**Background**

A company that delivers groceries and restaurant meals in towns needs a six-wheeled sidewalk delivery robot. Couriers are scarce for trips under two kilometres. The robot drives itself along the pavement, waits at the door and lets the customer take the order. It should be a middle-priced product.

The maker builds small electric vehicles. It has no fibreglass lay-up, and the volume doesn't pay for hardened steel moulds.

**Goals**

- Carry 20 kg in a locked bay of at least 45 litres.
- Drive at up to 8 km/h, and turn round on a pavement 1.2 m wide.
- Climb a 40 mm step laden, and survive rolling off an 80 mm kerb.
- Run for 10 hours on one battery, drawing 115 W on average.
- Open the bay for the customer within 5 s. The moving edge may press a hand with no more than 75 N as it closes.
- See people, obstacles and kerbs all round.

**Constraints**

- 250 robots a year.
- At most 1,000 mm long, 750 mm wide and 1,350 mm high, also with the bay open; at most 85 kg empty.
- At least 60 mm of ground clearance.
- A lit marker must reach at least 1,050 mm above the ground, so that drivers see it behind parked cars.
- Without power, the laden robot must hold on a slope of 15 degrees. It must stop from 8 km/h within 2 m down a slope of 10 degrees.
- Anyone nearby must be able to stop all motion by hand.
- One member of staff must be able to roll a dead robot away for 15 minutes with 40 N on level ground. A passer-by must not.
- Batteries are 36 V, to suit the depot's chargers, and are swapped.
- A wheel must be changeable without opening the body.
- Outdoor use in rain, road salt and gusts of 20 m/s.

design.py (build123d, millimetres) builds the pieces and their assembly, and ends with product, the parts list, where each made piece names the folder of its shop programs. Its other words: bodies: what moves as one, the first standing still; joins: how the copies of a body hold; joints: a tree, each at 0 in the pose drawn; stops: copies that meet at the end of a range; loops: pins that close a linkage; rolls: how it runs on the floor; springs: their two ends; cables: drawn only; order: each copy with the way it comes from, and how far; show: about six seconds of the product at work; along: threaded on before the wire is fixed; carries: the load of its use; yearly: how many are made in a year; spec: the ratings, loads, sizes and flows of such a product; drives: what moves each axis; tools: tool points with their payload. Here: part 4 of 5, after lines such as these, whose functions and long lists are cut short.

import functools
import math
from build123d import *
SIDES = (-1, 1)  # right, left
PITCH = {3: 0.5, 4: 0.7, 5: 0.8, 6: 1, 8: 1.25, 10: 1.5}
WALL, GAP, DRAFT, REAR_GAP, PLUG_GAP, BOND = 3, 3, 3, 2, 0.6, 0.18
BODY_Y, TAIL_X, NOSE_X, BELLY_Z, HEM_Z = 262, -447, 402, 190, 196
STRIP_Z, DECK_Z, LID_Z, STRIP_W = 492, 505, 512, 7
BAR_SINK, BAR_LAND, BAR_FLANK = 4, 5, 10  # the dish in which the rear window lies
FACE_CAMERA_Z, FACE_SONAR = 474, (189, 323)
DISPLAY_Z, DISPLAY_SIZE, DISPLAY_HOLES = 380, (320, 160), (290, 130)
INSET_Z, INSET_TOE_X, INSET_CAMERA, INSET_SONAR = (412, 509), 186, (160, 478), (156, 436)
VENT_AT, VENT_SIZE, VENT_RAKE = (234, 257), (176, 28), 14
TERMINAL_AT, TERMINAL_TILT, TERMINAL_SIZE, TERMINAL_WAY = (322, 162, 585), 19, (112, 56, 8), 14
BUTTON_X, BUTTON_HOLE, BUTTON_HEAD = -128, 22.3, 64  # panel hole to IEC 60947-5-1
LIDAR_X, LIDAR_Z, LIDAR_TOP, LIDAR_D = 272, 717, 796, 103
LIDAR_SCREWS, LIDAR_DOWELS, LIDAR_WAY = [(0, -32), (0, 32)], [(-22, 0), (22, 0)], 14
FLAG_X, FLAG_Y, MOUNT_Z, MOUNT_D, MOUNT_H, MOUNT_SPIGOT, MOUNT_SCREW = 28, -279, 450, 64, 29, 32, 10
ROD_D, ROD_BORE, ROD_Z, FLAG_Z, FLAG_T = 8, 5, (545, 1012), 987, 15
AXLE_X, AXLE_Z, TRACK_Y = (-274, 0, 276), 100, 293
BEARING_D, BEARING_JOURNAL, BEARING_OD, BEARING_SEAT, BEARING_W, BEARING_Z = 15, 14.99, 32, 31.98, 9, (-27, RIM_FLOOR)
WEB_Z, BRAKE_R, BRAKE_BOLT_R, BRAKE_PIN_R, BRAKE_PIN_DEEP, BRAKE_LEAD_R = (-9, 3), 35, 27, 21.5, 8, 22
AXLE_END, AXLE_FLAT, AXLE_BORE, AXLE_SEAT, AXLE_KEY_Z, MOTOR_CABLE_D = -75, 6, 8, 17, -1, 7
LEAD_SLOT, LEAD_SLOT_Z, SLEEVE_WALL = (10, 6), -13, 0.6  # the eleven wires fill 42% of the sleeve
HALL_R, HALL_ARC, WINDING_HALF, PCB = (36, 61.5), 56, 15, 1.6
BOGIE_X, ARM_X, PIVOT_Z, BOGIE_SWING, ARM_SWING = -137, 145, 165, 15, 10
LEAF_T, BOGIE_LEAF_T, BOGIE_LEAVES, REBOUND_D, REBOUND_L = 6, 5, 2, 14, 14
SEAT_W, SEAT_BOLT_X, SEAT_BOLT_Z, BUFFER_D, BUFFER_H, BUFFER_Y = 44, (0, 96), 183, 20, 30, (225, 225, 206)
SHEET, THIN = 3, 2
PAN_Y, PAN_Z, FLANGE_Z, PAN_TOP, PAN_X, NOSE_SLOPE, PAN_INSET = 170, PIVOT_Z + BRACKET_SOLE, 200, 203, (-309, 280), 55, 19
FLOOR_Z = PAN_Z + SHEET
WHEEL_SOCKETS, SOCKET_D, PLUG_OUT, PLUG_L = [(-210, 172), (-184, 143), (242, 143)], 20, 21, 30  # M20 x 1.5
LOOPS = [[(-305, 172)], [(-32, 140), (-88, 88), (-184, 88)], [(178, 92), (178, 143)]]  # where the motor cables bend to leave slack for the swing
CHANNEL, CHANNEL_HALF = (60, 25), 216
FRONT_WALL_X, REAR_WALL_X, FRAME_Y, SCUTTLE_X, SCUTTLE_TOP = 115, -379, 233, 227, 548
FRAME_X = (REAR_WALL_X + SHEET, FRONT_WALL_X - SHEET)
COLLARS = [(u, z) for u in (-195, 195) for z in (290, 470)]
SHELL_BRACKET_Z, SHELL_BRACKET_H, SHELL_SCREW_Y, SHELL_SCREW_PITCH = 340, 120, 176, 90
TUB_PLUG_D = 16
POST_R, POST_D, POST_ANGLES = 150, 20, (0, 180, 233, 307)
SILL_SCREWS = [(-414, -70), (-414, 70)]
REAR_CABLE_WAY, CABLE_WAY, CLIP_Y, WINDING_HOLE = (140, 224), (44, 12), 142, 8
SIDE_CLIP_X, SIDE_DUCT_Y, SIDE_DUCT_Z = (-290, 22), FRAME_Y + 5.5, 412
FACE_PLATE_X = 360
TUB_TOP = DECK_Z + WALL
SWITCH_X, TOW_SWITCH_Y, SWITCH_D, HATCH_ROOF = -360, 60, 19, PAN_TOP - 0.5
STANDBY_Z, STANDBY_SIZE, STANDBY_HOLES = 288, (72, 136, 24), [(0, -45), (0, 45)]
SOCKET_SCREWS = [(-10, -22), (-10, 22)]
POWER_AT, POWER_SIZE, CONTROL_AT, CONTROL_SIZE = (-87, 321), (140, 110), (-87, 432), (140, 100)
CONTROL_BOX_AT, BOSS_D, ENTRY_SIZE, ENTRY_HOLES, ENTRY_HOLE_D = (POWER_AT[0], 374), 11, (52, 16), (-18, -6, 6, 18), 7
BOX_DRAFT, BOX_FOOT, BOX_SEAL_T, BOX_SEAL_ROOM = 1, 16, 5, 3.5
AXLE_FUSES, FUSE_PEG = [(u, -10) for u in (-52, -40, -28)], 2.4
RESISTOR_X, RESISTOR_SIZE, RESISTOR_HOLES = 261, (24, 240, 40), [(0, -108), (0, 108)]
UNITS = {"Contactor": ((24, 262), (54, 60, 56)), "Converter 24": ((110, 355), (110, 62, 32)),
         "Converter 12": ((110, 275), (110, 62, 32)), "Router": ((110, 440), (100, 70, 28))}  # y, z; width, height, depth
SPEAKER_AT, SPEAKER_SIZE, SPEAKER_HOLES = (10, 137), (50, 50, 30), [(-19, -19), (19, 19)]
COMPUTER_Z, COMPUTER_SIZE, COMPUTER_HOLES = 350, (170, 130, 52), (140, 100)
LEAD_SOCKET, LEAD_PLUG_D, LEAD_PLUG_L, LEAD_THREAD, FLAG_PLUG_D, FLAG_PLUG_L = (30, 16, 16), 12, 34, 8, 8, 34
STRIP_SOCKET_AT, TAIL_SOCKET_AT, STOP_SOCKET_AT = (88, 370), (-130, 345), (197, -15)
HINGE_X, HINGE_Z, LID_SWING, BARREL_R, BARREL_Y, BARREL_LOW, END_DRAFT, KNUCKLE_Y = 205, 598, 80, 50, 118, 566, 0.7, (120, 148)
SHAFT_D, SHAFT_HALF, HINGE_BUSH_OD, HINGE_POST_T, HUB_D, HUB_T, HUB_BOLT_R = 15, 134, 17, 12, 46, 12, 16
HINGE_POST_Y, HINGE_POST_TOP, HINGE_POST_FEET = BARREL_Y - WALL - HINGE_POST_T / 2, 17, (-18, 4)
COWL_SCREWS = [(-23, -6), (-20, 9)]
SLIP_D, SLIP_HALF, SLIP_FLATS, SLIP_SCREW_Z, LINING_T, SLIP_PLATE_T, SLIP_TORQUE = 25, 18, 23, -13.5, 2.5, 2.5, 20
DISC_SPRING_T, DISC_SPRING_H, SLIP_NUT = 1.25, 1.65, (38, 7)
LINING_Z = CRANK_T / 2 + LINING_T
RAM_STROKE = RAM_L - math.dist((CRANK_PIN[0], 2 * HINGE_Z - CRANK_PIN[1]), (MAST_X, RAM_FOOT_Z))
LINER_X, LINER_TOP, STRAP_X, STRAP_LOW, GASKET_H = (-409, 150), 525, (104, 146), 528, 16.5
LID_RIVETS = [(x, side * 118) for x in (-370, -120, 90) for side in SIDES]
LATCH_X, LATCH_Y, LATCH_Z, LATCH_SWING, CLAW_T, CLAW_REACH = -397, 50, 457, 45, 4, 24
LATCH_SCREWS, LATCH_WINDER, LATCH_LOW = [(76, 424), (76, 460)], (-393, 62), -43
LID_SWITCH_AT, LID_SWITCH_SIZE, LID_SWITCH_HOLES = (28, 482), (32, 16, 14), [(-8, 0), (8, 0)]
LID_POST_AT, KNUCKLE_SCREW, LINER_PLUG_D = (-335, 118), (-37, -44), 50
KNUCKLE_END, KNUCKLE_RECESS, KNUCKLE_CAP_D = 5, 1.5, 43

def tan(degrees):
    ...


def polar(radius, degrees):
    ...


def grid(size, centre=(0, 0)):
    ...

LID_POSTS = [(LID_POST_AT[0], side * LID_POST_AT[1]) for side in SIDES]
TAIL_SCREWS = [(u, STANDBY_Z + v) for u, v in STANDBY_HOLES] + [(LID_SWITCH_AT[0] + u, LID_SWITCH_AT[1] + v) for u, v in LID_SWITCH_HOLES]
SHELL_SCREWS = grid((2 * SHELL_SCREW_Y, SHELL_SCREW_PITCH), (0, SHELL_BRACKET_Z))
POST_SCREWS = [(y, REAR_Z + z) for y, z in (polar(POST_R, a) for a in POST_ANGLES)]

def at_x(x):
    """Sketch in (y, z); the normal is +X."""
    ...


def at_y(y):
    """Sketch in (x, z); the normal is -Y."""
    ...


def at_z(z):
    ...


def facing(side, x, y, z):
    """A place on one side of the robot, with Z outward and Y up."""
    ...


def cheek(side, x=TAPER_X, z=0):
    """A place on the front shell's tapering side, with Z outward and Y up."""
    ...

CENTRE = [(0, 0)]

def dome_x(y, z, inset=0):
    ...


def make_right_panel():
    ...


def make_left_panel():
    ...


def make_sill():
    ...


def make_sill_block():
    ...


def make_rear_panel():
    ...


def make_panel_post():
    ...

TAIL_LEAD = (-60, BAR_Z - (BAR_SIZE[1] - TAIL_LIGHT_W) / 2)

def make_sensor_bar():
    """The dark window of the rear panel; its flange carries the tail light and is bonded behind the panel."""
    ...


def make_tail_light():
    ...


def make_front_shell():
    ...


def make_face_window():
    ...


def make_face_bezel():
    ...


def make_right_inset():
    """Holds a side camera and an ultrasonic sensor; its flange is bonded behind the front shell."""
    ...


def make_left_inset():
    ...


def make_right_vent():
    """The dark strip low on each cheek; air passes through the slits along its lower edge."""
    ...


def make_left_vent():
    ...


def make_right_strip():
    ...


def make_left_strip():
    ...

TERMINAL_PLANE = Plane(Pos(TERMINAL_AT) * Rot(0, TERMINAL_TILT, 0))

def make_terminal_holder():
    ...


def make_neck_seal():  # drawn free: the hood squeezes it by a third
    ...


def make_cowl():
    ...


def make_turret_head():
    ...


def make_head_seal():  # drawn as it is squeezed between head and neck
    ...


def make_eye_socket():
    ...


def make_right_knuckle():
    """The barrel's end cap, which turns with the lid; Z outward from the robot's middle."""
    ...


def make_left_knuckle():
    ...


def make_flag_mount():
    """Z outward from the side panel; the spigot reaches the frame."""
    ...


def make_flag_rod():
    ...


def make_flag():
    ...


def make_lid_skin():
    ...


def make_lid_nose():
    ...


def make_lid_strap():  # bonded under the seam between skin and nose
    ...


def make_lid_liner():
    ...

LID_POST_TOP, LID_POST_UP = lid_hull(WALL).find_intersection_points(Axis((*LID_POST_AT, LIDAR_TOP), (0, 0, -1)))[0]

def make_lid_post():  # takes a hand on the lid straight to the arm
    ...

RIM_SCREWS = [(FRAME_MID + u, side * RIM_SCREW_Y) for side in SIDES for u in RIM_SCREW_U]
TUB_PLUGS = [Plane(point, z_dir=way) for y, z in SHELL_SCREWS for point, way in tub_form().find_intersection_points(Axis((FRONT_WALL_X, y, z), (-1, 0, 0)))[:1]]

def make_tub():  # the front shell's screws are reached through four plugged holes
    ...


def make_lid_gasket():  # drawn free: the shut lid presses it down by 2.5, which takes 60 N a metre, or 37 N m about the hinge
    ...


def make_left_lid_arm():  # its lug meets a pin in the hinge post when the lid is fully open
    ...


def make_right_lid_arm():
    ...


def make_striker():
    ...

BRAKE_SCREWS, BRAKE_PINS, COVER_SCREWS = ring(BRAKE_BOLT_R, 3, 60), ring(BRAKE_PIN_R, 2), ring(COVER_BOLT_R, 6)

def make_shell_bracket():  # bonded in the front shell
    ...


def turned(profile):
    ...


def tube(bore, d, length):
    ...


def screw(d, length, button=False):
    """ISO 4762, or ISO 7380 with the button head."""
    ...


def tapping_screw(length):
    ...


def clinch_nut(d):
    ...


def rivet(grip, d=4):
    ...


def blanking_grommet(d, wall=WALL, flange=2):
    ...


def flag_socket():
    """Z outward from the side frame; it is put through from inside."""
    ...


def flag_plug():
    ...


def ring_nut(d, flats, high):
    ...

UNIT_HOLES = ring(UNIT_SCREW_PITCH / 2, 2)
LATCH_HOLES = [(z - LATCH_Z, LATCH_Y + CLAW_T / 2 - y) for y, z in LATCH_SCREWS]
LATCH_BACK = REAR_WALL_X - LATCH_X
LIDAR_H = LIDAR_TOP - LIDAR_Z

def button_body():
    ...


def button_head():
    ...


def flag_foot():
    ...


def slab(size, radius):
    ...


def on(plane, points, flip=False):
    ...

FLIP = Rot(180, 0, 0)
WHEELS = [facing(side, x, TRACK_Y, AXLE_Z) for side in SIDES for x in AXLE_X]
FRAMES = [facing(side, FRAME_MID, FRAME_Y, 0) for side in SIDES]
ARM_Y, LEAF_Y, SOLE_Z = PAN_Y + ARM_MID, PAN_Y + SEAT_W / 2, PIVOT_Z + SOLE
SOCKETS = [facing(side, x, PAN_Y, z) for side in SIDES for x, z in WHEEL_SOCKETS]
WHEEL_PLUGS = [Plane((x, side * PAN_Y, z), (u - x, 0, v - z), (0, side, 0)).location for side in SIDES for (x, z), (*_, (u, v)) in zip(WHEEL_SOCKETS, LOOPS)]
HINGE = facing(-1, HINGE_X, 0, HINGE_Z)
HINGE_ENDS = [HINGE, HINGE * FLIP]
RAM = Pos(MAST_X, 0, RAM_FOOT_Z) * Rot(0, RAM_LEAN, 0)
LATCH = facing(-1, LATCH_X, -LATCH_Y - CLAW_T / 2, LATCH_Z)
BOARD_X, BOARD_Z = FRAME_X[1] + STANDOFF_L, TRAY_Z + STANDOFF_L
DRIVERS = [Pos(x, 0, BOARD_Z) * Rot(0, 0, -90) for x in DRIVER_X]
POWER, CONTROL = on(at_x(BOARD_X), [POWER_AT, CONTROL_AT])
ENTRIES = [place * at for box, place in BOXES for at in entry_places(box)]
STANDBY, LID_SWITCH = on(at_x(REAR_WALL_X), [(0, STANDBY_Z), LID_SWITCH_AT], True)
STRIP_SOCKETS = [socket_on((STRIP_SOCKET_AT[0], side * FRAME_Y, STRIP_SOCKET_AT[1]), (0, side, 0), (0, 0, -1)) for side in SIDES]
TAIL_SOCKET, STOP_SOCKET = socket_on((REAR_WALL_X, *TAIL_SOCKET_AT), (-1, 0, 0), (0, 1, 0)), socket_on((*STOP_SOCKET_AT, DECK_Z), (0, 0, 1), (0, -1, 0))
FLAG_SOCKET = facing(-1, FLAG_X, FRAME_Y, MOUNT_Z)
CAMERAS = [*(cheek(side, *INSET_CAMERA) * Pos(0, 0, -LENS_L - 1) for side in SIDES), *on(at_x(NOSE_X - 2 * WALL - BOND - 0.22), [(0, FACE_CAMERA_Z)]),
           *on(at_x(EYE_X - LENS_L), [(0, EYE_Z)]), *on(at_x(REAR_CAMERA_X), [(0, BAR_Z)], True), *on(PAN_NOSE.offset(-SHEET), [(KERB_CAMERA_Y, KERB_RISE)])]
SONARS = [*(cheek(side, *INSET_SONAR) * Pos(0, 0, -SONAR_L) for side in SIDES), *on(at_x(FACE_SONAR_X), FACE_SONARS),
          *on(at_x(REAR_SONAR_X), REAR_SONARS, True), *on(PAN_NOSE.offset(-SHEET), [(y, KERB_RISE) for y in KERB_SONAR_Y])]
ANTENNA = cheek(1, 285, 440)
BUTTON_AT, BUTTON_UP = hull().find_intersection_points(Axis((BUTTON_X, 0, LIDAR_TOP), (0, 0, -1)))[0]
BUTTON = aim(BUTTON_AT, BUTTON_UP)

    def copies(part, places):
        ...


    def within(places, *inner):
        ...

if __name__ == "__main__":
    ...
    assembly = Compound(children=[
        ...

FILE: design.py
        *copies(screw(4, 10, True), on(at_x(FRAME_X[0]), TAIL_SCREWS)),  # Tail screw

        Pos() * make_lid_skin(),  # Lid skin-1
        Pos() * make_lid_nose(),  # Lid nose-1
        Pos() * make_lid_strap(),  # Lid strap-1
        Pos() * make_lid_liner(),  # Lid liner-1
        Pos() * make_right_lid_arm(),  # Right lid arm-1
        Pos() * make_left_lid_arm(),  # Left lid arm-1
        *copies(make_lid_post(), [Pos(*p, LINER_TOP + SHEET) * Rot(0, 0, math.degrees(math.atan2(side * LID_POST_UP.Y, LID_POST_UP.X))) for p, side in zip(LID_POSTS, SIDES)]),  # Lid post
        *copies(tapping_screw(16), on(at_z(LINER_TOP - WALL), LID_POSTS, True)),  # Lid screw
        Pos(BUTTON_X, 0, LINER_TOP - WALL) * blanking_grommet(LINER_PLUG_D),  # Liner plug-1
        Pos() * make_striker(),  # Striker-1
        *copies(rivet(WALL + 2 * SHEET), on(at_z(LINER_TOP + 2 * SHEET), LID_RIVETS[:2])),  # Striker rivet
        *copies(rivet(WALL + SHEET), on(at_z(LINER_TOP + SHEET), LID_RIVETS[2:])),  # Lid rivet
        HINGE * make_right_knuckle(),  # Right knuckle-1
        facing(1, HINGE_X, 0, HINGE_Z) * make_left_knuckle(),  # Left knuckle-1
        *copies(tapping_screw(13), [facing(side, HINGE_X + KNUCKLE_SCREW[0], SHAFT_HALF, HINGE_Z + KNUCKLE_SCREW[1]) * FLIP for side in SIDES]),  # Knuckle screw
        *copies(blanking_grommet(KNUCKLE_CAP_D, KNUCKLE_END - KNUCKLE_RECESS, 1), within(HINGE_ENDS, Pos(0, 0, KNUCKLE_Y[1] - KNUCKLE_RECESS) * FLIP)),  # Knuckle cap
        BUTTON * button_body(),  # Stop switch-1
        BUTTON * button_head(),  # Stop button-1
        BUTTON * Pos(0, 0, -WALL - 0.03) * FLIP * ring_nut(22, 27, 5),  # Stop switch nut-1
        Pos() * make_tub(),  # Tub-1
        *copies(blanking_grommet(TUB_PLUG_D, WALL + 1), [plane.offset(-1).location for plane in TUB_PLUGS]),  # Tub plug
        Pos() * make_lid_gasket(),  # Lid gasket-1
        *copies(clinch_nut(4), on(at_z(DECK_Z - THIN), RIM_SCREWS, True)),  # Tub nut
        *copies(screw(4, 10, True), on(at_z(TUB_TOP), RIM_SCREWS)),  # Tub screw

        Pos() * make_right_panel(),  # Right panel-1
        Pos() * make_left_panel(),  # Left panel-1
        *copies(turned([(2.5, 0), (5, 0), (5, 24.5), (15, 24.5), (15, 26), (0, 26), (0, 14), (2.5, 14)]), within(FRAMES, *on(at_z(0), COLLARS))),  # Panel collar
        *copies(screw(5, 10, True), within(FRAMES, *on(at_z(-THIN), COLLARS, True)) + on(at_x(FRAME_X[1]), SHELL_SCREWS, True)),  # Panel screw
        Pos() * make_right_strip(),  # Right light strip-1
        Pos() * make_left_strip(),  # Left light strip-1
        Pos() * make_front_shell(),  # Front shell-1
        *copies(make_shell_bracket(), [Pos(0, 0, SHELL_BRACKET_Z) * turn for turn in (FLIP, Rot())]),  # Shell bracket
        *copies(clinch_nut(5), on(at_x(FRONT_WALL_X + THIN), SHELL_SCREWS)),  # Shell nut
        Pos() * make_face_window(),  # Face window-1
        Pos() * make_face_bezel(),  # Face bezel-1
        cheek(-1) * make_right_inset(),  # Right inset-1
        cheek(1) * make_left_inset(),  # Left inset-1
        cheek(-1, *VENT_AT) * make_right_vent(),  # Right vent-1
        cheek(1, *VENT_AT) * make_left_vent(),  # Left vent-1
        Pos() * make_terminal_holder(),  # Terminal holder-1
        TERMINAL_PLANE.offset(-TERMINAL_SIZE[2]).location * slab(TERMINAL_SIZE, 8),  # Terminal-1
        Pos() * make_cowl(),  # Cowl-1
        Pos() * make_neck_seal(),  # Neck seal-1
        Pos() * make_turret_head(),  # Turret head-1
        Pos() * make_head_seal(),  # Head seal-1
        Pos() * make_eye_socket(),  # Eye socket-1
        *copies(screw(4, 10, True), [facing(side, HINGE_X + u, BARREL_Y + (HINGE_POST_TOP + 3 - v) * tan(END_DRAFT), HINGE_Z + v) for side in SIDES for u, v in COWL_SCREWS]),  # Cowl screw
        Pos() * make_rear_panel(),  # Rear panel-1
        *copies(make_panel_post(), [at_x(REAR_WALL_X).location * Pos(p) * Rot(0, 0, a) * FLIP for p, a in zip(POST_SCREWS, POST_ANGLES)]),  # Panel post
        Pos() * make_sensor_bar(),  # Sensor bar-1
        Pos() * make_tail_light(),  # Tail light-1
        Pos() * make_sill(),  # Sill-1
        Pos() * make_sill_block(),  # Sill block-1
        *copies(tapping_screw(13), on(at_x(FRAME_X[0]), POST_SCREWS) + on(at_z(PAN_TOP), SILL_SCREWS, True)
                + on(at_y(THIN - FRAME_Y), [(FLAG_X, MOUNT_Z + side * MOUNT_SCREW) for side in SIDES], True)),  # Tapping screw
        FLAG_SOCKET * flag_socket(),  # Flag socket-1
        FLAG_SOCKET * ring_nut(FLAG_PLUG_D, 10, 3),  # Flag socket nut-1
        FLAG_SOCKET * flag_plug(),  # Flag plug-1
        facing(-1, FLAG_X, BODY_Y, MOUNT_Z) * make_flag_mount(),  # Flag mount-1
        Pos(FLAG_X, FLAG_Y, MOUNT_Z + MOUNT_D / 2 + 2) * flag_foot(),  # Flag foot-1
        Pos(FLAG_X, FLAG_Y, ROD_Z[0]) * make_flag_rod(),  # Flag rod-1
        Pos(FLAG_X, FLAG_Y, ROD_Z[1] - 12) * tube(0, ROD_BORE - 0.1, 118),  # Flag lamp-1
        Pos(FLAG_X, FLAG_Y, FLAG_Z) * make_flag(),  # Flag-1
    ])


# ---------------------------------------------------------------- harness

# Where the plugs stand on each board
POWER_PLUGS = {"minus": (6, -32), "plus": (30, -32), "main": (22, -3), "drive": (2, 9), **{k: (u, -32) for k, (u, _) in enumerate(AXLE_FUSES)}, "dump": (-56, 20),
               "12 V": (54, -15), "computer": (54, -32), "24 V": (54, 21), "controller": (54, 38), "link": (-4, 46)}
CONTROL_PLUGS = {"supply": (-48, -41), "drivers": (-26, -41), "link": (-4, -41), "contactor": (16, -41), "latch": (40, -41), "actuator": (54, -6),
                 "stop": (46, 41), "left strip": (29, 41), "right strip": (19, 41), "flag": (9, 41), "tail": (-8, 41),
                 "nose sonar": (-27, 41), "pan sonar": (-40, 41), "computer": (-53, 41), "tow": (-32, -4)}
DRIVER_PLUGS = {"supply": (0, -27), "bus in": (12, 28), "bus out": (-12, 28), "phases": (93, 0), "signals": (34, -28)}
HALL_PADS, HEAVY_PLUG_TOP = (0, -39.5), 12
DUCT_X, DUCT_Z = 195, 190  # the harness rises between bulkhead and mast, and runs aft under the cross members
ENTRY = dict(zip(("right", "left", "front", "axles", "battery", "low", "middle", "top", "outer"), ENTRIES))
ENTRY_X, ENTRY_Z, BRIDGE_Z, SOCKET_X = ENTRY["top"].position.X, ENTRY["front"].position.Z, PAN_TOP + CHANNEL[1] + 10, SOCKET_SCREWS[0][0]


def spot(place, *local):
    return tuple((place * Pos(*local)).position)


def plug(board, at, rise=40, foot=PCB):
    """From a plug on a board, straight out."""
    return [spot(board, *at, foot), spot(board, *at, rise)]


def lead(d, corners, bodies=(), finish="black rubber"):
    """A cable through corners, which are rounded; the first of them lie on the bodies named, the rest on the frame."""
    points, owners = [Vector(c) for c in corners], [*bodies, *["frame"] * len(corners)]
    ways = [(b - a).normalized() for a, b in zip(points, points[1:])]
    through = [(owners[0], points[0], ways[0])]
    for owner, point, a, b in zip(owners[1:], points[1:], ways, ways[1:]):
        reach = 3.3 * d * tan(a.get_angle(b) / 2)
        if reach > 0.5:
            through += [(owner, point - a * reach, a), (owner, point + b * reach, b)]
    through.append((owners[len(points) - 1], points[-1], ways[-1]))
    return {"d": d, "finish": finish, "through": [[o, [round(v, 2) for v in p], [round(v, 3) for v in w]] for o, p, w in through]}


def through(entry, hole, inside=16, outside=16):
    """Out of a box."""
    return [spot(ENTRY[entry] * Rot(0, BOX_DRAFT, 0), out, ENTRY_HOLES[hole], 0) for out in (-inside, outside)]


def from_power(name, *way):
    return [*plug(POWER, POWER_PLUGS[name], ENTRY_X - BOARD_X, HEAVY_PLUG_TOP), *through(*way)]


def from_control(name, *way):
    return [*plug(CONTROL, CONTROL_PLUGS[name], ENTRY_X - BOARD_X), *through(*way)]


def to_control(name, *way):
    """From the duct."""
    *inside, (_, y, z) = from_control(name, *way)
    return [(DUCT_X, y, z), (ENTRY_X, y, z), *inside[::-1]]


def to_driver(k, name, *way, bight=None):
    """The bight, a place beside the plug, gives the slack that lets the tray down."""
    rise = plug(DRIVERS[k], DRIVER_PLUGS[name], ENTRY_Z - BOARD_Z)
    return [*rise, *([Vector(rise[1]) + bight] if bight else []), *through(*way)][::-1]


def past_mast(path):
    """On from the control box's inner wall, between its lid and the mast, to the right side."""
    _, y, z = path[-1]
    return [*path, (DUCT_X + 8, y, z), (DUCT_X + 8, -60, z)]


def chain(a, b, *between, clear=14):
    """Each ultrasonic sensor has a second socket, for the next one."""
    return lead(3, [*behind(SONARS[a], 14, clear), *between, *behind(SONARS[b], 14, clear)[::-1]])


def to_computer(side, z, x=332):
    return [(x, side * (COMPUTER_SIZE[0] / 2 + 40), z), (x, side * COMPUTER_SIZE[0] / 2, z)]


def onto_computer(x, y, way=1):
    return [(x, y, COMPUTER_Z + way * (COMPUTER_SIZE[1] / 2 + rise)) for rise in (55, 0)]


def unit_front(name, y=0, z=0):
    (u, v), size = UNITS[name]
    return [(FRONT_WALL_X + size[2], u + y, v + z), (DUCT_X + 8, u + y, v + z)]


def from_tail(y):
    """Down behind the rear bulkhead, through its slot, and forward beside the battery."""
    z = REAR_CABLE_WAY[1]
    return [(-398, 122, 330), (-398, y, z), (-355, y, z), (-330, y, 213), (-285, y, 213), (-255, y, DUCT_Z), (DUCT_X, y, DUCT_Z), (DUCT_X, y, 240)]


def from_right(name, hole, z, y=SIDE_DUCT_Y):
    """From the right side frame round the bulkhead's edge; nothing crosses the way by which the control box's lid slides out."""
    path = from_control(name, "outer", hole)
    return [(FRONT_WALL_X + 10, -y, z), (FRONT_WALL_X + 10, -205, path[-1][2]), *path[::-1]]


def round_tail(name, hole, z):
    """From behind the rear bulkhead forward through the clips on the right side frame."""
    return [(REAR_WALL_X - 10, -SIDE_DUCT_Y, z), *from_right(name, hole, z)]


def from_socket(socket, clear=22):
    return behind(socket, LEAD_SOCKET[0], clear)


def from_plug(socket, clear=16):
    return behind(socket * FLIP, LEAD_PLUG_L, clear)


def behind(place, depth, clear=22):
    return [spot(place, 0, 0, -depth), spot(place, 0, 0, -depth - clear)]


SIDE_NAMES = dict(zip(SIDES, ("right", "left")))
STATIONS = [(side, k) for side in SIDES for k in range(3)]
AXLE_NAMES = ("rear", "middle", "front")
WHEEL_NAMES = [f"{SIDE_NAMES[side]} {AXLE_NAMES[k]} wheel" for side, k in STATIONS]
HOLDERS = [f"{SIDE_NAMES[side]} {'arm' if k == 2 else 'bogie'}" for side, k in STATIONS]


def motor_leads(n):
    """The wheel's cable to its plug; the socket's tail to the driver box; their wires in the hub and in the box. The signal wires lie flat."""
    (side, k), wheel, holder = STATIONS[n], WHEELS[n], [HOLDERS[n]] * 4
    board, fan, near, far = DRIVERS[k] * Rot(0, 0, 90 + 90 * side), BEARING_Z[0], LEAD_SLOT_Z + 0.6, LEAD_SLOT_Z - 1.3
    way = SIDE_NAMES[side], ((0, 1, 3) if side < 0 else (3, 2, 0))[k]
    (inside, outside), bend = through(*way, 7, 23), through(*way, 90)[0]
    loop = [(x, side * (PAN_Y + PLUG_OUT), z) for x, z in [(AXLE_X[k], AXLE_Z), *LOOPS[k]]]
    return [lead(MOTOR_CABLE_D, [spot(wheel, 0, 0, fan), *loop, spot(WHEEL_PLUGS[n], PLUG_L, 0, PLUG_OUT)], holder[:2]),
            lead(6, [*behind(SOCKETS[n], 18, 23), *[(BOGIE_X, outside[1], ENTRY_Z - 7)] * (k == 1), outside, inside]),
            *(lead(2, [inside, bend, *plug(board * Pos(0, 5.08 * j), DRIVER_PLUGS["phases"], 22, HEAVY_PLUG_TOP)[::-1]], finish="yellow plastic") for j in (-1, 0, 1)),
            lead(1, [inside, bend, *plug(board, DRIVER_PLUGS["signals"], 26)[::-1]], finish="blue plastic"),
            *(lead(2, [spot(wheel, *p) for p in ((2 * j, 0, fan), (2 * j, 0, near), (2 * j, -20, near), (*polar(43.5, 20 * j - 90), near))], holder, "yellow plastic") for j in (-1, 0, 1)),
            lead(1, [spot(wheel, *p) for p in ((0, 0, fan), (0, 0, far), (*HALL_PADS, far))], holder, "blue plastic"),
            lead(1, [spot(wheel, *p) for p in ((0, 0, fan), (0, 0, far), (0, -BRAKE_LEAD_R, far), (0, -BRAKE_LEAD_R, WEB_Z[1]))], holder, "red plastic")]


# Rails:
#   36 V, battery, 90 A peak: the key switch wakes the pack, which has the main fuse of 100 A > socket > power board > contactor, closed after the precharge
#       relay has filled the drivers' capacitors > three fuses of 30 A > three driver boards, two motors each. Above 44 V a chopper switches in the dump resistor.
#   24 V 10 A, converter, on cores of 1.3 mm2 to the body controller, which fuses every branch: 0.2 A, self-resetting, for each light strip, the tail light, the flag,
#       the standby battery's charge and each chain of ultrasonic sensors (12 V); 7.5 A for the stop button, on cores of 0.75 mm2; its other two contacts have cores of 0.35 mm2.
#   24 V behind the stop button's first contact: contactor coil and precharge relay (fuse 0.2 A), lid actuator (3 A) and latch motor (1 A), whose bridges limit their
#       current, and along the bus cable the six brakes (3 A as they pull in, fuse 4 A). The motors cannot feed this rail, so the button drops the brakes and cuts
#       every drive. The body controller reads its second contact.
#   22.4 V, standby battery, fuse 5 A: the keyed tow switch under the tail puts it on the six brakes through a relay and the stop button's third contact, past main battery, converter and all
#       controllers. The dead robot then rolls with 22 N, for 24 minutes. It feeds no drive, and the body controller does not drive off while the switch is on.
#   12 V 10 A, converter: computer (and from it lidar, cameras, display, router, speaker, terminal). Each board makes its own 12 V and 3.3 V.
# Each wheel: one plugged cable with three phases of 1 mm2 (14 A peak), Hall signals, thermistor and brake coil, from its axle's driver board.
# CAN runs computer - body controller - three driver boards - battery, and is terminated at both ends. The pack reports charge and temperature on it.
# The body controller reads the voltage on both sides of the contactor, and so finds a welded contact.
# The lid sensor shares the latch's cable. The claw closes only while it sees the striker, and the bay counts as locked only with both signals.
# Inside the driver box every lead has a bight, so that the tray hangs 100 below the pan while it is plugged or unplugged.
# Side panels, tail, flag and lid each have a lead with a bight and a plug; their sockets stay on the frame.
cables = [
    *(cable for n in range(6) for cable in motor_leads(n)),
    *(lead(7, [*from_power(name, "battery", hole, 16, 13), *((x, POWER_AT[0] + POWER_PLUGS[name][0], 195) for x in (226, 70)), (SOCKET_X, y, 195), (SOCKET_X, y, FLOOR_Z + 48)], finish=finish)
      for name, hole, y, finish in (("minus", 0, -12, "black rubber"), ("plus", 2, 12, "red plastic"))),
    *(lead(7, [*(path := from_power(name, "low", hole, 16, out)), (*path[-1][:2], 292)], finish="red plastic") for name, hole, out in (("main", 1, 26), ("drive", 2, 46))),
    *(lead(6, [*from_power(k, "axles", k, 16, 22), (*(path := to_driver(k, "supply", "front", k, 26, 26, bight=(58, 80)))[0][:2], BRIDGE_Z), *path], finish="red plastic") for k in range(3)),
    lead(6, [*from_power("dump", "battery", 1, 16, 22), (RESISTOR_X, -50, BRIDGE_Z), (RESISTOR_X, -50, FLOOR_Z + RESISTOR_SIZE[2])]),
    *(lead(5, [*from_power(f"{volts} V", "low", hole, 16, 14), *unit_front(f"Converter {volts}", -30)[::-1]]) for volts, hole in ((12, 0), (24, 3))),
    lead(4, [*plug(POWER, POWER_PLUGS["controller"], 36), *plug(CONTROL, CONTROL_PLUGS["supply"], 36)[::-1]]),
    lead(3, [*plug(POWER, POWER_PLUGS["link"], 24), *plug(CONTROL, CONTROL_PLUGS["link"], 24)[::-1]]),
    lead(5, [*past_mast(from_power("computer", "middle", 0, 24, 22)), *to_computer(-1, 320)]),
    lead(4, [*past_mast(from_control("computer", "middle", 1)), *to_computer(-1, 380)]),
    lead(4, [*from_control("drivers", "axles", 3, 16, 22), (*through("front", 3, 0, 26)[1][:2], BRIDGE_Z), *to_driver(2, "bus in", "front", 3, 26, 26, bight=(-90, -10))]),
    *(lead(4, [*plug(a, DRIVER_PLUGS["bus out"], 34), *plug(b, DRIVER_PLUGS["bus in"], 34)[::-1]]) for a, b in zip(DRIVERS[1:], DRIVERS)),
    lead(3, [(SOCKET_X, 30, 157), (SOCKET_X, 140, 157), *to_driver(0, "bus out", "left", 1, 150, 34)]),
    lead(3, [(SWITCH_X, -8.5, 214), (SWITCH_X, -119, 214), (-285, -119, 214), (-255, -119, DUCT_Z), (SOCKET_X, -119, DUCT_Z), (SOCKET_X, -50, 162), (SOCKET_X, -30, 162)]),
    lead(3, [*unit_front("Contactor", z=10), *to_control("contactor", "middle", 2)]),
    lead(5, [spot(RAM, 38, -19, 30), spot(RAM, 38, -65, 30), *past_mast(from_control("actuator", "top", 0, 16, 22))[::-1]], ["actuator"] * 2),
    lead(4, [spot(LATCH, 0, LATCH_LOW, -24), spot(LATCH, 0, LATCH_LOW - 25, -24), *from_tail(140), *to_control("latch", "middle", 3)]),
    lead(3, [spot(LID_SWITCH, -8, LID_SWITCH_SIZE[1] / 2, 7), spot(LID_SWITCH, -8, 55, 7), spot(LATCH, 11, -35, -4)]),
    lead(4, [(SWITCH_X, TOW_SWITCH_Y + 8.5, 216), (SWITCH_X, 126, REAR_CABLE_WAY[1]), (REAR_WALL_X - 18, 126, REAR_CABLE_WAY[1]), spot(STANDBY, STANDBY_SIZE[0] / 2, 50, 21)]),
    lead(4, [spot(STANDBY, -STANDBY_SIZE[0] / 2, -27, 10), spot(STANDBY, -160, -27, 10), *round_tail("tow", 3, SIDE_DUCT_Z - 7)]),
    # The stop button's lead crosses the hinge in a bight on the shelf, 200 long, which the open lid draws straight
    lead(5, [spot(BUTTON, 0, 0, -36), (BUTTON_X, 0, 540), (60, 75, 540), (162, 75, 540), (162, 10, 514), (162, -84, 513), *from_plug(STOP_SOCKET, 20)[::-1]], ["lid"] * 4),
    lead(5, [*from_socket(STOP_SOCKET, 12), (STOP_SOCKET_AT[0], 52, 535), (236, 52, 535), (236, 52, 462), *from_control("stop", "top", 3, 11, 61)[::-1]]),
    *(lead(3, [(108, side * (BODY_Y - STRIP_W), 498), (108, side * 243, 498), (108, side * 252, 305), *from_plug(socket)[::-1]]) for side, socket in zip(SIDES, STRIP_SOCKETS)),
    lead(3, [*(path := from_socket(STRIP_SOCKETS[0], 41)), *from_right("right strip", 0, path[1][2], -path[1][1])]),
    lead(3, [*from_socket(STRIP_SOCKETS[1], 27), (DUCT_X, 236, SIDE_DUCT_Z), *to_control("left strip", "top", 2)]),
    lead(3, [(dome_x(*TAIL_LEAD, BAR_SINK + WALL), *TAIL_LEAD), (-430, *TAIL_LEAD), (-430, -56, 300), (-400, -56, 300), *from_plug(TAIL_SOCKET, 25)[::-1]]),
    lead(3, [*behind(SONARS[4], 14, 14), (-425, -66, 310), (-400, -66, 310), *from_plug(TAIL_SOCKET, 15)[::-1]]), chain(4, 5, (-412, -98, 385), (-412, 104, 385)),
    lead(4, [*from_socket(TAIL_SOCKET), *round_tail("tail", 2, SIDE_DUCT_Z)]),
    lead(2, [(FLAG_X, FLAG_Y, ROD_Z[1] - 12), *((FLAG_X + u, FLAG_Y + v, MOUNT_Z + w) for u, v, w in ((0, 0, 6), (-20, -4, 6), (-20, -4, -18), (20, 0, -18), (20, 2, 0), (0, 2, 0))), spot(FLAG_SOCKET, 0, 0, FLAG_PLUG_L)]),
    lead(3, [spot(FLAG_SOCKET, -6, 0, -5), spot(FLAG_SOCKET, -20, 0, -5), (FLAG_X - 62, -228, 436), (FLAG_X - 62, -SIDE_DUCT_Y, SIDE_DUCT_Z + 7), *from_right("flag", 1, SIDE_DUCT_Z + 7)]),
    lead(3, [*from_control("pan sonar", "battery", 3, 16, 22), (262, -62, BRIDGE_Z + 8), *behind(SONARS[6], 14, 34)[::-1]]), chain(6, 7), chain(7, 8),
    lead(3, [*behind(CAMERAS[3], 18, 16), (289, 10, 510), *onto_computer(330, 25)]),
    lead(3, [*behind(CAMERAS[4], 18, 16), (-405, 0, 385), *from_tail(150), (DUCT_X, 125, 270), *to_computer(1, 305)]),
    lead(3, [*behind(CAMERAS[5], 18, 16), *onto_computer(330, -35, -1)]),
    lead(6, [(LIDAR_X, 0, LIDAR_Z), (LIDAR_X, 0, 670), (LIDAR_X + 8, 0, 515), (330, 0, 490), onto_computer(330, 0)[1]]),
    lead(5, [(FACE_PLATE_X + 8, 115, DISPLAY_Z), (335, 115, DISPLAY_Z), to_computer(1, DISPLAY_Z, 335)[1]]),
    lead(5, [*unit_front("Router"), *to_computer(1, 355)]),
    lead(3, [(SPEAKER_AT[0], 150, FLOOR_Z + SPEAKER_SIZE[2]), (SPEAKER_AT[0], 150, 179), (DUCT_X, 128, 179), *to_computer(1, 330)]),
    # The leads of the nose let it be drawn 300 forward, where a hand reaches their plugs from behind
    lead(3, [*from_control("nose sonar", "top", 1, 16, 79), (300, 120, 470), (300, 200, 436), *behind(SONARS[1], 14)[::-1]]),
    chain(0, 2), chain(2, 3, (346, -189, 280), (372, -160, 270), (372, 160, 270), (346, 189, 280)), chain(3, 1),
    *(lead(3, [*behind(place, 18), (250, side * 195, INSET_CAMERA[1]), *onto_computer(330, side * 65)]) for place, side in zip(CAMERAS, SIDES)),
    lead(3, [*behind(CAMERAS[2], 18, 14), (262, -100, FACE_CAMERA_Z), (262, -100, 420), (290, -100, 420), (290, -100, 470), *onto_computer(342, -25)]),
    lead(4, [(*TERMINAL_AT[:2], TERMINAL_AT[2] - 8.5), (*TERMINAL_AT[:2], 300), (TERMINAL_AT[0], 132, 300), (TERMINAL_AT[0], 132, 400), to_computer(1, 400, TERMINAL_AT[0])[1]]),
    lead(3, [*behind(ANTENNA, 15), (276, 140, 440), (276, 140, 300), (248, 126, 300), (248, 126, 455), unit_front("Router", 16, 15)[0]]),
]


# ---------------------------------------------------------------- the product

def named(piece, *numbers):
    return [f"{piece}-{n}" for n in numbers]


def run(piece, first, last):
    return named(piece, *range(first, last + 1))


def share(piece, count, n):
    """The copies of the n-th set, counted from 1."""
    return run(piece, count * (n - 1) + 1, count * n)


def joined(kind, host, *others):
    return [[other, host, kind] for other in others]


def put(names, way=None, travel=30, **more):
    return {"put": [names] if isinstance(names, str) else names, **({"from": list(way), "travel": travel} if way else {}), **more}


def group(name, *steps):
    return {"group": name, "steps": list(steps)}


def made(material, finish, *names):
    return {name: {"folder": name.lower().replace(" ", "_"), "material": material, "finish": finish} for name in names}


def standard(size, *names, **more):
    return {name: {"bought": size, **more} for name in names}


def unit(what, finish, grams, **more):
    return {"bought": what, "finish": finish, "grams": grams, **more}


def threads(d, starts, way, male=False, pitch=None):
    return [{"male": male, "d": d, "pitch": pitch or PITCH[d], "from": list(Vector(p)), "to": list(Vector(p) + Vector(way))} for p in starts]


UP, DOWN, FORE, AFT, RIGHT, LEFT = (0, 0, 1), (0, 0, -1), (1, 0, 0), (-1, 0, 0), (0, -1, 0), (0, 1, 0)
WHITE, BLACK, DARK, RED = "#f1f1f3 paint", "#232325 paint", "#3a3a3d plastic", "#d8243c plastic"
MOTOR = "frameless outer-rotor brushless motor 132 x 24, 36 V 200 W, 5 N m, 14 N m peak"
BRAKE = "spring-applied brake 70 x 16, two linings, 6 N m, 24 V, 12 W to pull in and 1.5 W to hold"
ACTUATOR = "linear actuator 24 V 3 A, pushes and pulls 500 N, holds 1000 N, 80 mm stroke, 20 mm/s, self-locking screw, with end switches and potentiometer"
LATCH_DRIVE = "worm gear motor 24 V 1 A, 1.5 N m, with end switches and hand-winding socket"
LIDAR = "lidar, 32 channels, spun by its own motor, 12 V 10 W"
STOP = "emergency stop switch 22 mm, latching mushroom, three NC contacts 24 V 10 A, IP67"
BASE_THREADS = threads(4, UNIT_HOLES, (0, 0, 10))
POLES = {"Lead": "5 poles of 4 A", "Stop": "6 poles of 8 A"}

pieces = {
    **made("ASA", WHITE, "Right panel", "Left panel", "Front shell", "Rear panel", "Sill", "Lid skin", "Lid nose", "Cowl", "Turret head"),
    **made("ABS", "#202022 plastic", "Tub", "Lid liner", "Lid strap", "Face bezel", "Panel post", "Lid post"),
    **made("PC", "#1c1216 plastic", "Face window"),
    **made("ABS V0", DARK, "Driver box", "Control box"),
    **made("PA12", WHITE, "Eye socket", "Right knuckle", "Left knuckle", "Terminal holder"),
    **made("PA12", DARK, "Right inset", "Left inset", "Right vent", "Left vent", "Sensor bar", "Flag mount", "Sill block", "Camera holder"),
    **made("resin", RED, "Flag"),
    **made("PP", "#303032 plastic", "Hub cap"),
    **made("ASA", "#303032 plastic", "Pivot cover"),
    **made("rubber NR", "black rubber", "Tyre"),
    **made("foam", "black rubber", "Door pad", "Tray seal"),
    **made("acetal (POM)", "black plastic", "Battery rail"),
    **made("aluminium 5052-H32", BLACK, "Pan", "Hatch frame", "Battery door", "Rear bulkhead", "Tie plate", "Driver tray"),
    **made("aluminium 5052-H32", "aluminium", "Front bulkhead", "Side frame", "Face carrier", "Shell bracket", "Right lid arm", "Left lid arm", "Driver box lid", "Control box lid"),
    **made("aluminium 6063-T6", "aluminium", "Cross member", "Mast post", "Drain pipe"),
    **made("aluminium 6061-T6", BLACK, "Saddle", "Wheel carrier", "Right arm", "Left arm", "Pivot bracket", "Leaf seat", "Flag rod"),
    **made("aluminium 6061-T6", "aluminium", "Stator carrier", "Lidar plate", "Hinge post"),

    **made("aluminium 7075-T6", "aluminium", "Hinge hub"),
    **made("aluminium A356", BLACK, "Rim", "Motor cover"),
    **made("alloy steel 42CrMo4", "zinc steel", "Axle", "Hinge shaft"),
    **made("alloy steel 42CrMo4", "nickel", "Pivot pin"),
    **made("stainless steel 304", "stainless steel", "Claw", "Striker", "Crank"),
    **made("spring steel", BLACK, "Bogie leaf", "Front leaf spring", "Clamp plate", "Leaf plate"),
    **made("FR4", "green plastic", "Hall board", "Driver board", "Power board", "Body controller"),
    # Machine screws are class 8.8 or better, zinc-flake coated, and set with medium threadlocker
    **standard("ISO4762 M3x16", "Brake screw"),
    **standard("ISO4762 M5x20", "Lidar screw"),
    **standard("ISO4762 M6x16", "Mast screw"),
    **standard("ISO4762 M6x20", "Clamp screw"),
    **standard("ISO4762 M6x25", "Leaf screw"),
    **standard("ISO4762 M8x20", "Bracket screw", "Seat screw", "Tie screw"),
    **standard("ISO4762 M10x25", "Pivot screw"),
    **standard("ISO7380 M3x6", "Board screw"),
    **standard("ISO7380 M4x8", "Tray screw"),
    **standard("ISO7380 M4x10", "Unit screw", "Face screw", "Latch screw", "Tail screw", "Tub screw", "Cowl screw"),
    **standard("ISO7380 M4x12", "Cover screw"),
    **standard("ISO7380 M5x10", "Panel screw", "Claw screw"),
    **standard("ISO7380 M5x12", "Post screw", "Hub screw"),
    **standard("ISO7380 M5x16", "Floor screw", "Mast tie screw"),
    **standard("ISO7380 M6x12", "Frame screw"),
    **standard("ISO7380 M6x12", "Door screw"),  # with a pin in the socket against theft, and set dry
    **standard("ISO4026 M5x8", "Crank screw"),
    **standard("TAPPING 4.2x13", "Tapping screw", "Knuckle screw"),
    **standard("TAPPING 4.2x16", "Lid screw", "Box screw"),
    **standard("RIVET 4x5", "Frame rivet", "Hatch rivet"),
    **standard("RIVET 4x6", "Lid rivet"),
    **standard("RIVET 4x9", "Striker rivet"),
    **standard("RIVET 5x7", "Tie rivet"),
    **standard("CLINCH M4", "Tub nut"),
    **standard("CLINCH M5", "Shell nut"),
    **standard("CLINCH M6", "Pan nut"),
    **standard("STANDOFF M3x8", "Standoff"),
    **standard("STANDOFF M4x7", "Tray standoff"),
    **standard("STANDOFF M6x6", "Door standoff"),
    **standard("ISO2338 4x10", "Brake pin"),
    **standard("ISO2338 4x16", "Lidar dowel"),
    **standard("DIN6799 6", "Pin clip"),
    **standard("BEARING 6002", "Bearing inner ring", "Bearing outer ring"),  # 2RS, clearance C3
    **standard("ORING 129x1.5", "Cover seal"),
    **standard("parallel key DIN 6885 A 5x5x14", "Axle key", "Hinge key", material="steel C45", finish="steel", grams=2.5),
    **standard("parallel key DIN 6885 A 5x5x32", "Crank key", material="steel C45", finish="steel", grams=6),
    "Stop pin": unit("hardened dowel pin ISO 8734 10 m6 x 50, stainless", "stainless steel", 31, material="stainless steel 420"),
    "Tail pin": unit("hardened dowel pin ISO 8734 10 m6 x 70, stainless", "stainless steel", 43, material="stainless steel 420"),
    "Lid stop": unit("hardened dowel pin ISO 8734 10 m6 x 36, stainless", "stainless steel", 22, material="stainless steel 420"),
    "Slip hub": unit("hub of a friction torque limiter 50 x 36, bore 15 with keyway", "zinc steel", 160, material="steel C45",
                     threads=threads(SLIP_D, [(0, 0, LINING_Z)], (0, 0, SLIP_HALF - LINING_Z), True, 1.5) + threads(5, [(-16, 0, SLIP_SCREW_Z)], (8.5, 0, 0))),
    "Slip lining": unit("friction lining 50 x 25 x 2.5 of the torque limiter, friction 0.34", "dark grey plastic", 7, material="phenolic laminate"),
    "Slip plate": unit("pressure plate 50 x 2.5 of the torque limiter", "zinc steel", 29, material="steel C45"),
    "Disc spring": unit("disc spring washer DIN 2093 C 50 x 25.4 x 1.25, 2.85 high when free, 1550 N at 1.65", "blackened steel", 14, material="spring steel"),
    "Slip nut": unit("self-locking slotted nut M25 x 1.5", "zinc steel", 32, material="steel C45", threads=threads(SLIP_D, CENTRE, (0, 0, SLIP_NUT[1]), pitch=1.5)),
    "Foot pin": unit("grooved clevis pin 8 x 83, stainless", "stainless steel", 35, material="stainless steel 303"),
    "Crank pin": unit("grooved clevis pin 8 x 29, case-hardened and zinc-plated", "zinc steel", 14, material="case-hardening steel 16MnCr5"),
    "Pivot bush": unit("flanged bronze-backed PTFE plain bearing ISO 3547 25 x 28 x 16.5, for 140 MPa", "bronze", 20, material="phosphor bronze"),
    "Hinge bush": unit("flanged polymer plain bearing 15 x 17 x 12", "dark grey plastic", 1.2, material="PA6-GF30"),
    "Lead sleeve": unit("rubber grommet sleeve 6 x 4.5 x 7", "black rubber", 0.1, material="silicone"),
    "Slot grommet": unit("oval rubber grommet for a slot 44 x 12", "black rubber", 2, material="rubber EPDM"),
    "Liner plug": unit("rubber blanking grommet for a hole of 50", "black rubber", 8, material="rubber EPDM"),
    "Cable clip": unit("self-adhesive harness clamp 38 x 20 x 18", "black plastic", 6, material="PA6"),
    "Cable potting": unit("potting resin", "black plastic", 0.2, material="resin"),
    "Neck seal": unit("self-adhesive closed-cell EPDM foam tape, 8 wide and 5 thick", "black rubber", 2, material="foam"),
    "Shaft seal": unit("radial lip seal 15 x 24 x 5", "black rubber", 3, material="rubber NBR"),
    "Buffer": unit(f"rubber buffer {BUFFER_D} x {BUFFER_H} with stud M6", "black rubber", 18, material="rubber NR", threads=threads(6, CENTRE, (0, 0, 10), True)),
    "Rebound sleeve": unit("polyurethane tube 14 x 10, 14 long", "black rubber", 1.3, material="TPU"),
    "Wave washer": unit("wave spring washer 15 x 20, 2 high when free, 150 N at 1", "steel", 0.4, material="spring steel"),
    "Mast shim": unit("peelable aluminium shim washer 6.6 x 20 x 3, peeled to fit", "aluminium", 1.1, material="aluminium 5052-H32"),
    "Seam sealer": unit("polyurethane sealing resin", "black plastic", 10, material="resin"),
    "Shelf dam": unit("self-adhesive EPDM strip 6 x 5", "black rubber", 22, material="rubber EPDM"),
    "Head seal": unit("self-adhesive expanding foam sealing tape, 6 wide", "black rubber", 2, material="foam"),
    **{name: unit("self-adhesive closed-cell EPDM foam tape, 8 wide and 5 thick", "black rubber", 4, material="foam") for name in ("Driver box seal", "Control box seal")},
    "Cable entry": unit("split membrane cable entry 52 x 16, four ways of 2 to 7, IP65", "black rubber", 7, material="rubber EPDM"),
    "Tub plug": unit("rubber blanking grommet for a hole of 16", "black rubber", 1.3, material="rubber EPDM"),
    "Knuckle cap": unit("white rubber blanking grommet for a hole of 43", "#f1f1f3 plastic", 4, material="rubber EPDM"),
    "Wheel socket": unit("sealed panel socket M20, 3 poles of 20 A and 8 for signals, IP67, with lead", "black plastic", 45, threads=threads(SOCKET_D, [(0, 0, -SHEET)], (0, 0, 17), True, 1.5)),
    "Wheel plug": unit("sealed elbow plug M20, 3 poles of 20 A and 8 for signals, IP67, moulded on its cable", "black plastic", 40, threads=threads(SOCKET_D, [(0, 0, 6)], (0, 0, 8), pitch=1.5)),
    "Socket nut": unit("lock nut M20 x 1.5", "black plastic", 1, material="PA6", threads=threads(SOCKET_D, CENTRE, (0, 0, 4), pitch=1.5)),
    **{f"{name} socket": unit(f"sealed keyed socket M12, {poles}, IP67, with lead and self-adhesive foot", "black plastic", 14, threads=threads(LEAD_PLUG_D, CENTRE, (0, 0, -LEAD_THREAD - 2), pitch=1))
       for name, poles in POLES.items()},
    **{f"{name} plug": unit(f"sealed keyed plug M12, {poles}, IP67, moulded on its cable", "black plastic", 12, threads=threads(LEAD_PLUG_D, CENTRE, (0, 0, -LEAD_THREAD), True, 1))
       for name, poles in POLES.items()},
    "Flag socket": unit("sealed keyed panel socket M8, 3 poles of 3 A, IP67, with lead", "black plastic", 6, threads=threads(FLAG_PLUG_D, [(0, 0, -THIN)], (0, 0, 16), True, 1)),
    "Flag socket nut": unit("ring nut M8 x 1", "stainless steel", 1, material="stainless steel 303", threads=threads(FLAG_PLUG_D, CENTRE, (0, 0, 3), pitch=1)),
    "Flag plug": unit("sealed keyed plug M8, 3 poles of 3 A, IP67, moulded on its cable", "black plastic", 5, threads=threads(FLAG_PLUG_D, [(0, 0, 6)], (0, 0, 8), pitch=1)),
    "Key switch": unit("sealed key switch 19 mm, on and off, IP67", "stainless steel", 35, threads=threads(SWITCH_D, CENTRE, (0, 0, 12), True, 1)),
    "Tow switch": unit("sealed key switch 19 mm, on and off, key free only when off, 24 V 5 A, IP67", "stainless steel", 35, threads=threads(SWITCH_D, CENTRE, (0, 0, 12), True, 1)),
    "Key switch nut": unit("switch ring nut M19 x 1", "stainless steel", 4, material="stainless steel 303", threads=threads(SWITCH_D, CENTRE, (0, 0, 4), pitch=1)),
    "Panel collar": unit("bonding fastener, plate 30, female collar M5 x 26, stainless", "stainless steel", 21, material="stainless steel 316", threads=threads(5, CENTRE, (0, 0, 14))),
    "Lid gasket": unit("self-adhesive hollow D seal 10 x 16.5, wall 1.5, soft EPDM sponge, 60 N a metre at 2.5, joined to a ring", "black rubber", 62, material="rubber EPDM"),
    "Thermal pad": unit("thermal gap pad 48 x 166 x 6", "grey rubber", 100, material="silicone"),
    "Flag foot": unit("flag spring foot for a rod of 8, with rubber boot", "#1c1c1e plastic", 70),
    "Stator": unit(MOTOR, "copper", 950),
    "Magnet ring": unit(MOTOR, "steel", 420),
    "Brake body": unit(BRAKE, "blackened steel", 250, threads=threads(3, [(*p, WEB_Z[1]) for p in BRAKE_SCREWS], (0, 0, 6))),
    "Brake disc": unit(BRAKE, "steel", 70),
    "Lid actuator": unit(ACTUATOR, "aluminium", 760),
    "Actuator rod": unit(ACTUATOR, "stainless steel", 190),
    "Latch motor": unit(LATCH_DRIVE, "black plastic", 170, threads=threads(4, [(LATCH_BACK, *p) for p in LATCH_HOLES], (-10, 0, 0))),
    "Latch shaft": unit(LATCH_DRIVE, "steel", 10, threads=threads(5, [(0, 0, CLAW_T - 0.2)], (0, 0, -12.8))),
    "Lidar body": unit(LIDAR, "#e4e4e6 paint", 480, threads=threads(5, LIDAR_SCREWS, (0, 0, 9))),
    "Lidar rotor": unit(LIDAR, "#101014 plastic", 320),
    "Stop switch": unit(STOP, "black plastic", 40, threads=threads(22, CENTRE, (0, 0, -14), True, 1)),
    "Stop button": unit(STOP, "#c01e38 plastic", 30),
    "Stop switch nut": unit("switch ring nut M22 x 1", "black plastic", 2, material="PA6", threads=threads(22, CENTRE, (0, 0, 5), pitch=1)),
    "Battery": unit("lithium-ion battery pack 36 V 35 Ah 1260 Wh, 100 A, in a sealed IP67 case, with fuse, soft start, thermistor and a protection board on terminated CAN", "#2a4f9a plastic", 7000),
    "Standby battery": unit("LiFePO4 standby pack 22.4 V 1.1 Ah in a sealed case, with 5 A fuse, thermistor and protection board", "#2a4f9a plastic", 340, threads=threads(4, STANDBY_HOLES, (0, 0, 10))),
    "Lid sensor": unit("inductive proximity sensor 32 x 16 x 14, range 4 on all metals, NPN, 12 V 0.1 W, IP67", "black plastic", 15, threads=threads(4, LID_SWITCH_HOLES, (0, 0, 10))),
    "Battery socket": unit("blind-mating battery connector 60 V 100 A with five signal pins, IP67", "black plastic", 90, threads=threads(5, [(*p, FLOOR_Z) for p in SOCKET_SCREWS], (0, 0, 16))),
    "Contactor": unit("DC contactor 48 V 100 A, coil 24 V 2 W", "black plastic", 320, threads=BASE_THREADS),
    "Dump resistor": unit("aluminium-cased braking resistor 3.3 ohm, IP65, with thermal cut-out", "aluminium", 420, threads=threads(4, RESISTOR_HOLES, (0, 0, 10))),
    "Converter 24 V": unit("potted DC-DC converter 36 V to 24 V 10 A", "aluminium", 330, threads=BASE_THREADS),
    "Converter 12 V": unit("potted DC-DC converter 36 V to 12 V 10 A", "aluminium", 330, threads=BASE_THREADS),
    "Speaker": unit("sealed loudspeaker 8 ohm 3 W", "black plastic", 120, threads=threads(4, SPEAKER_HOLES, (0, 0, 10))),
    "Router": unit("LTE router with GNSS receiver and Ethernet switch, 12 V 5 W", "dark grey paint", 280, threads=BASE_THREADS),
    "Antenna": unit("adhesive LTE and GNSS antenna", "black plastic", 60),
    "Computer": unit("ARM computer 12 V 30 W in a finned case with fan, inertial unit, terminated CAN port and six camera inputs", "dark grey paint", 1500, threads=threads(4, grid(COMPUTER_HOLES), (0, 0, 10))),
    "Display": unit("dot-matrix LED module 320 x 160, 64 x 32 dots, 12 V 8 W", "black plastic", 420, threads=threads(4, grid(DISPLAY_HOLES), (0, 0, 10))),
    "Terminal": unit("sealed touch terminal 4.7 inch, USB 2 W", "#101014 plastic", 130),
    "Camera": unit("sealed camera module 24 x 24, coaxial link, 1 W", "#18181a plastic", 30),
    "Ultrasonic sensor": unit("sealed ultrasonic sensor 16, LIN in and out, 12 V 0.2 W", "#2c2c2e plastic", 15),
    "Right light strip": unit("red polyurethane LED flex 7 x 13, 24 V 3 W, right-hand lead", "#f0506a plastic", 65),
    "Left light strip": unit("red polyurethane LED flex 7 x 13, 24 V 3 W, left-hand lead", "#f0506a plastic", 65),
    "Tail light": unit("red polyurethane LED flex 8 x 3, 24 V 2 W", "#e89aa4 plastic", 22),
    "Flag lamp": unit("red LED stick 5 x 118, 24 V 1 W", "red plastic", 5),
}

bodies, joints, stops, drives, joins = {"frame": []}, [], [], [], []


def hinge(name, parent, at, axis, **more):
    joints.append({"name": name, "type": "hinge", "on": parent, "moves": name, "at": list(at), "axis": list(axis), **more})


for n, side in enumerate(SIDES, 1):
    bogie, arm, lever = f"{SIDE_NAMES[side]} bogie", f"{SIDE_NAMES[side]} arm", f"{SIDE_NAMES[side].title()} arm-1"
    plates, screws, buffers, carriers = share("Clamp plate", 4, n), share("Leaf screw", 16, n), share("Buffer", 3, n), share("Wheel carrier", 2, n)
    bodies[bogie] = [f"Saddle-{n}", *share("Bogie leaf", BOGIE_LEAVES, n), f"Pivot cover-{n}", *carriers, *share("Pivot bush", 2, n), *plates[:3], *screws[:12]]
    bodies[arm] = [lever, f"Tail pin-{n}", f"Rebound sleeve-{n}", f"Stop pin-{n}", f"Pivot cover-{n + 2}", *share("Pivot bush", 2, n + 2), plates[3], *share("Clamp screw", 4, n)]
    hinge(bogie, "frame", (BOGIE_X, side * ARM_Y, PIVOT_Z), RIGHT, range=[-BOGIE_SWING, BOGIE_SWING], holds_by="load")
    hinge(arm, "frame", (ARM_X, side * ARM_Y, PIVOT_Z), RIGHT, range=[-ARM_SWING, ARM_SWING])
    stops += [{"joint": bogie, "at": -BOGIE_SWING, "between": [carriers[0], buffers[0]]}, {"joint": bogie, "at": BOGIE_SWING, "between": [carriers[1], buffers[1]]},
              {"joint": arm, "at": ARM_SWING, "between": [f"Stop pin-{n}", buffers[2]]}, {"joint": arm, "at": -ARM_SWING, "between": [f"Rebound sleeve-{n}", f"Pivot bracket-{n + 2}"]}]
    joins += joined("press", f"Saddle-{n}", *share("Pivot bush", 2, n)) + joined("glue", f"Saddle-{n}", f"Pivot cover-{n}")
    joins += joined("press", lever, f"Tail pin-{n}", f"Stop pin-{n}", *share("Pivot bush", 2, n + 2)) + joined("glue", lever, f"Pivot cover-{n + 2}")
    joins += joined("press", f"Tail pin-{n}", f"Rebound sleeve-{n}")

# The laden robot climbs steps of 50, such as a dropped kerb, with 12 N m at each rear wheel; a higher kerb it only drives down
for n, (name, holder, place) in enumerate(zip(WHEEL_NAMES, HOLDERS, WHEELS), 1):
    inner, outer = share("Bearing inner ring", 2, n), share("Bearing outer ring", 2, n)
    bodies[holder] += [f"{piece}-{n}" for piece in ("Axle", "Axle key", "Wave washer", "Lead sleeve", "Cable potting", "Stator carrier", "Stator", "Hall board", "Brake body")] + inner + share("Brake screw", 3, n)
    bodies[name] = [f"{piece}-{n}" for piece in ("Rim", "Magnet ring", "Brake disc", "Motor cover", "Cover seal", "Shaft seal", "Tyre", "Hub cap")]
    bodies[name] += outer + share("Brake pin", 2, n) + share("Cover screw", 6, n)
    hinge(name, holder, place.position, LEFT)
    drives.append({"joint": name, "by": [f"Stator-{n}", f"Magnet ring-{n}"], "rated": 5, "peak": 14, "speed": 1275, "brake": True})  # 8 km/h
    joins += joined("press", f"Axle-{n}", f"Stator carrier-{n}", f"Lead sleeve-{n}") + joined("press", f"Motor cover-{n}", outer[0], f"Shaft seal-{n}")
    joins += joined("press", f"Rim-{n}", outer[1], *share("Brake pin", 2, n)) + joined("snap", f"Rim-{n}", f"Hub cap-{n}")
    joins += joined("glue", f"Rim-{n}", f"Magnet ring-{n}", f"Tyre-{n}") + joined("glue", f"Stator-{n}", f"Stator carrier-{n}", f"Hall board-{n}")
    joins += joined("glue", f"Axle-{n}", f"Cable potting-{n}")

bodies["lid"] = [*(f"{piece}-1" for piece in ("Lid skin", "Lid nose", "Lid strap", "Lid liner", "Right lid arm", "Left lid arm", "Striker", "Right knuckle", "Left knuckle",
                                            "Stop switch", "Stop switch nut", "Liner plug", "Hinge shaft", "Crank", "Crank key", "Crank screw", "Slip hub", "Slip plate", "Disc spring", "Slip nut")),
                 *(copy for piece in ("Hinge key", "Hinge hub", "Slip lining", "Striker rivet", "Lid post", "Lid screw", "Knuckle screw", "Knuckle cap") for copy in run(piece, 1, 2)),
                 *run("Hub screw", 1, 6), *run("Lid rivet", 1, 4)]
bodies |= {"actuator": ["Lid actuator-1"], "actuator rod": ["Actuator rod-1", "Crank pin-1", "Pin clip-2"], "latch": ["Latch shaft-1", "Claw-1", "Claw screw-1"],
           "lidar": ["Lidar rotor-1"], "stop button": ["Stop button-1"]}
hinge("latch", "frame", LATCH.position, RIGHT, range=[-LATCH_SWING, 0])
hinge("lid", "frame", HINGE.position, LEFT, range=[0, LID_SWING])
hinge("actuator", "frame", RAM.position, LEFT)  # no range is given: the crank lets it rock by 4 degrees only
hinge("lidar", "frame", (LIDAR_X, 0, LIDAR_Z + LIDAR_H / 2), UP)
joints += [{"name": "actuator rod", "type": "slide", "on": "actuator", "moves": "actuator rod", "at": list(spot(RAM, 0, 0, 150)), "axis": list(Plane(RAM).z_dir),
            "range": [-round(RAM_STROKE, 2), 0], "holds_by": ["Lid actuator-1", "Actuator rod-1"]},
           {"name": "stop button", "type": "slide", "on": "lid", "moves": "stop button", "at": list(BUTTON_AT), "axis": list(BUTTON_UP), "range": [-4, 0],
            "holds_by": ["Stop switch-1", "Stop button-1"]}]
stops += [{"joint": "stop button", "at": at, "between": ["Stop button-1", "Stop switch-1"]} for at in (-4, 0)]
stops += [{"joint": "lid", "at": LID_SWING, "between": [f"{SIDE_NAMES[side].title()} lid arm-1", f"Lid stop-{n}"]} for n, side in enumerate(SIDES, 1)]
# The actuator drives the lid both ways through the slip hub, against 11.6 N m of weight. A hand shuts the open lid with 26 N at its edge, and lifts the unlatched one
# with 49 N; however hard it pushes, the actuator takes 455 N at most and the shaft 75 MPa. A full stroke against gasket or stop pins brings the crank back into step.
# The body controller measures the actuator's current, and reverses a closing lid that meets a hand.
drives += [{"joint": "lid", "by": ["Lid actuator-1", "Actuator rod-1"], "rated": SLIP_TORQUE, "peak": SLIP_TORQUE, "speed": 20, "brake": True},  # 500 N on a lever of 44 at least
           {"joint": "latch", "by": ["Latch motor-1", "Latch shaft-1"], "rated": 1.5, "peak": 1.5, "speed": 60}]

joins += [
    *joined("press", "Pan-1", *run("Pan nut", 1, 12), *run("Tray standoff", 1, 8)), *joined("press", "Driver tray-1", *run("Standoff", 1, 18)),
    *joined("press", "Front bulkhead-1", *run("Standoff", 19, 27)),
    *(join for n in (1, 2) for join in joined("press", f"Side frame-{n}", *share("Tub nut", 3, n)) + joined("press", f"Shell bracket-{n}", *share("Shell nut", 2, n))
      + joined("press", f"Hinge post-{n}", f"Hinge bush-{n}", f"Lid stop-{n}") + joined("press", "Lidar plate-1", f"Lidar dowel-{n}")),
    *joined("glue", "Camera holder-1", "Face bezel-1", "Camera-3"), *joined("glue", "Camera holder-2", "Pan-1", "Camera-6"),
    *joined("glue", "Driver tray-1", "Tray seal-1"), *joined("glue", "Pan-1", *run("Ultrasonic sensor", 7, 9)), *joined("glue", "Battery door-1", "Door pad-1"),
    *joined("glue", "Pan-1", "Driver box-1", *run("Seam sealer", 1, 2)), *joined("glue", "Front bulkhead-1", "Control box-1", "Shelf dam-1", *run("Drain pipe", 1, 2)),
    *joined("glue", "Driver box lid-1", "Driver box seal-1"), *joined("glue", "Control box lid-1", "Control box seal-1"), *joined("glue", "Turret head-1", "Head seal-1"),
    *joined("glue", "Driver box-1", *run("Cable entry", 1, 3)), *joined("glue", "Control box-1", *run("Cable entry", 4, 9)), *joined("press", "Hatch frame-1", *run("Door standoff", 1, 2)),
    *joined("snap", "Tub-1", *run("Tub plug", 1, 4)), *joined("snap", "Right knuckle-1", "Knuckle cap-1"), *joined("snap", "Left knuckle-1", "Knuckle cap-2"),
    *joined("glue", "Driver tray-1", *run("Thermal pad", 1, 3)),  # they cling by their own tack until the boards press them
    *joined("glue", "Right panel-1", *run("Panel collar", 1, 4), "Right light strip-1"), *joined("glue", "Left panel-1", *run("Panel collar", 5, 8), "Left light strip-1"),
    *joined("glue", "Front shell-1", *run("Shell bracket", 1, 2), "Right vent-1", "Left vent-1", "Face bezel-1", "Right inset-1", "Left inset-1", "Terminal holder-1", "Antenna-1"),
    *joined("glue", "Face bezel-1", "Face window-1", *run("Ultrasonic sensor", 3, 4)), *joined("glue", "Terminal holder-1", "Terminal-1"),
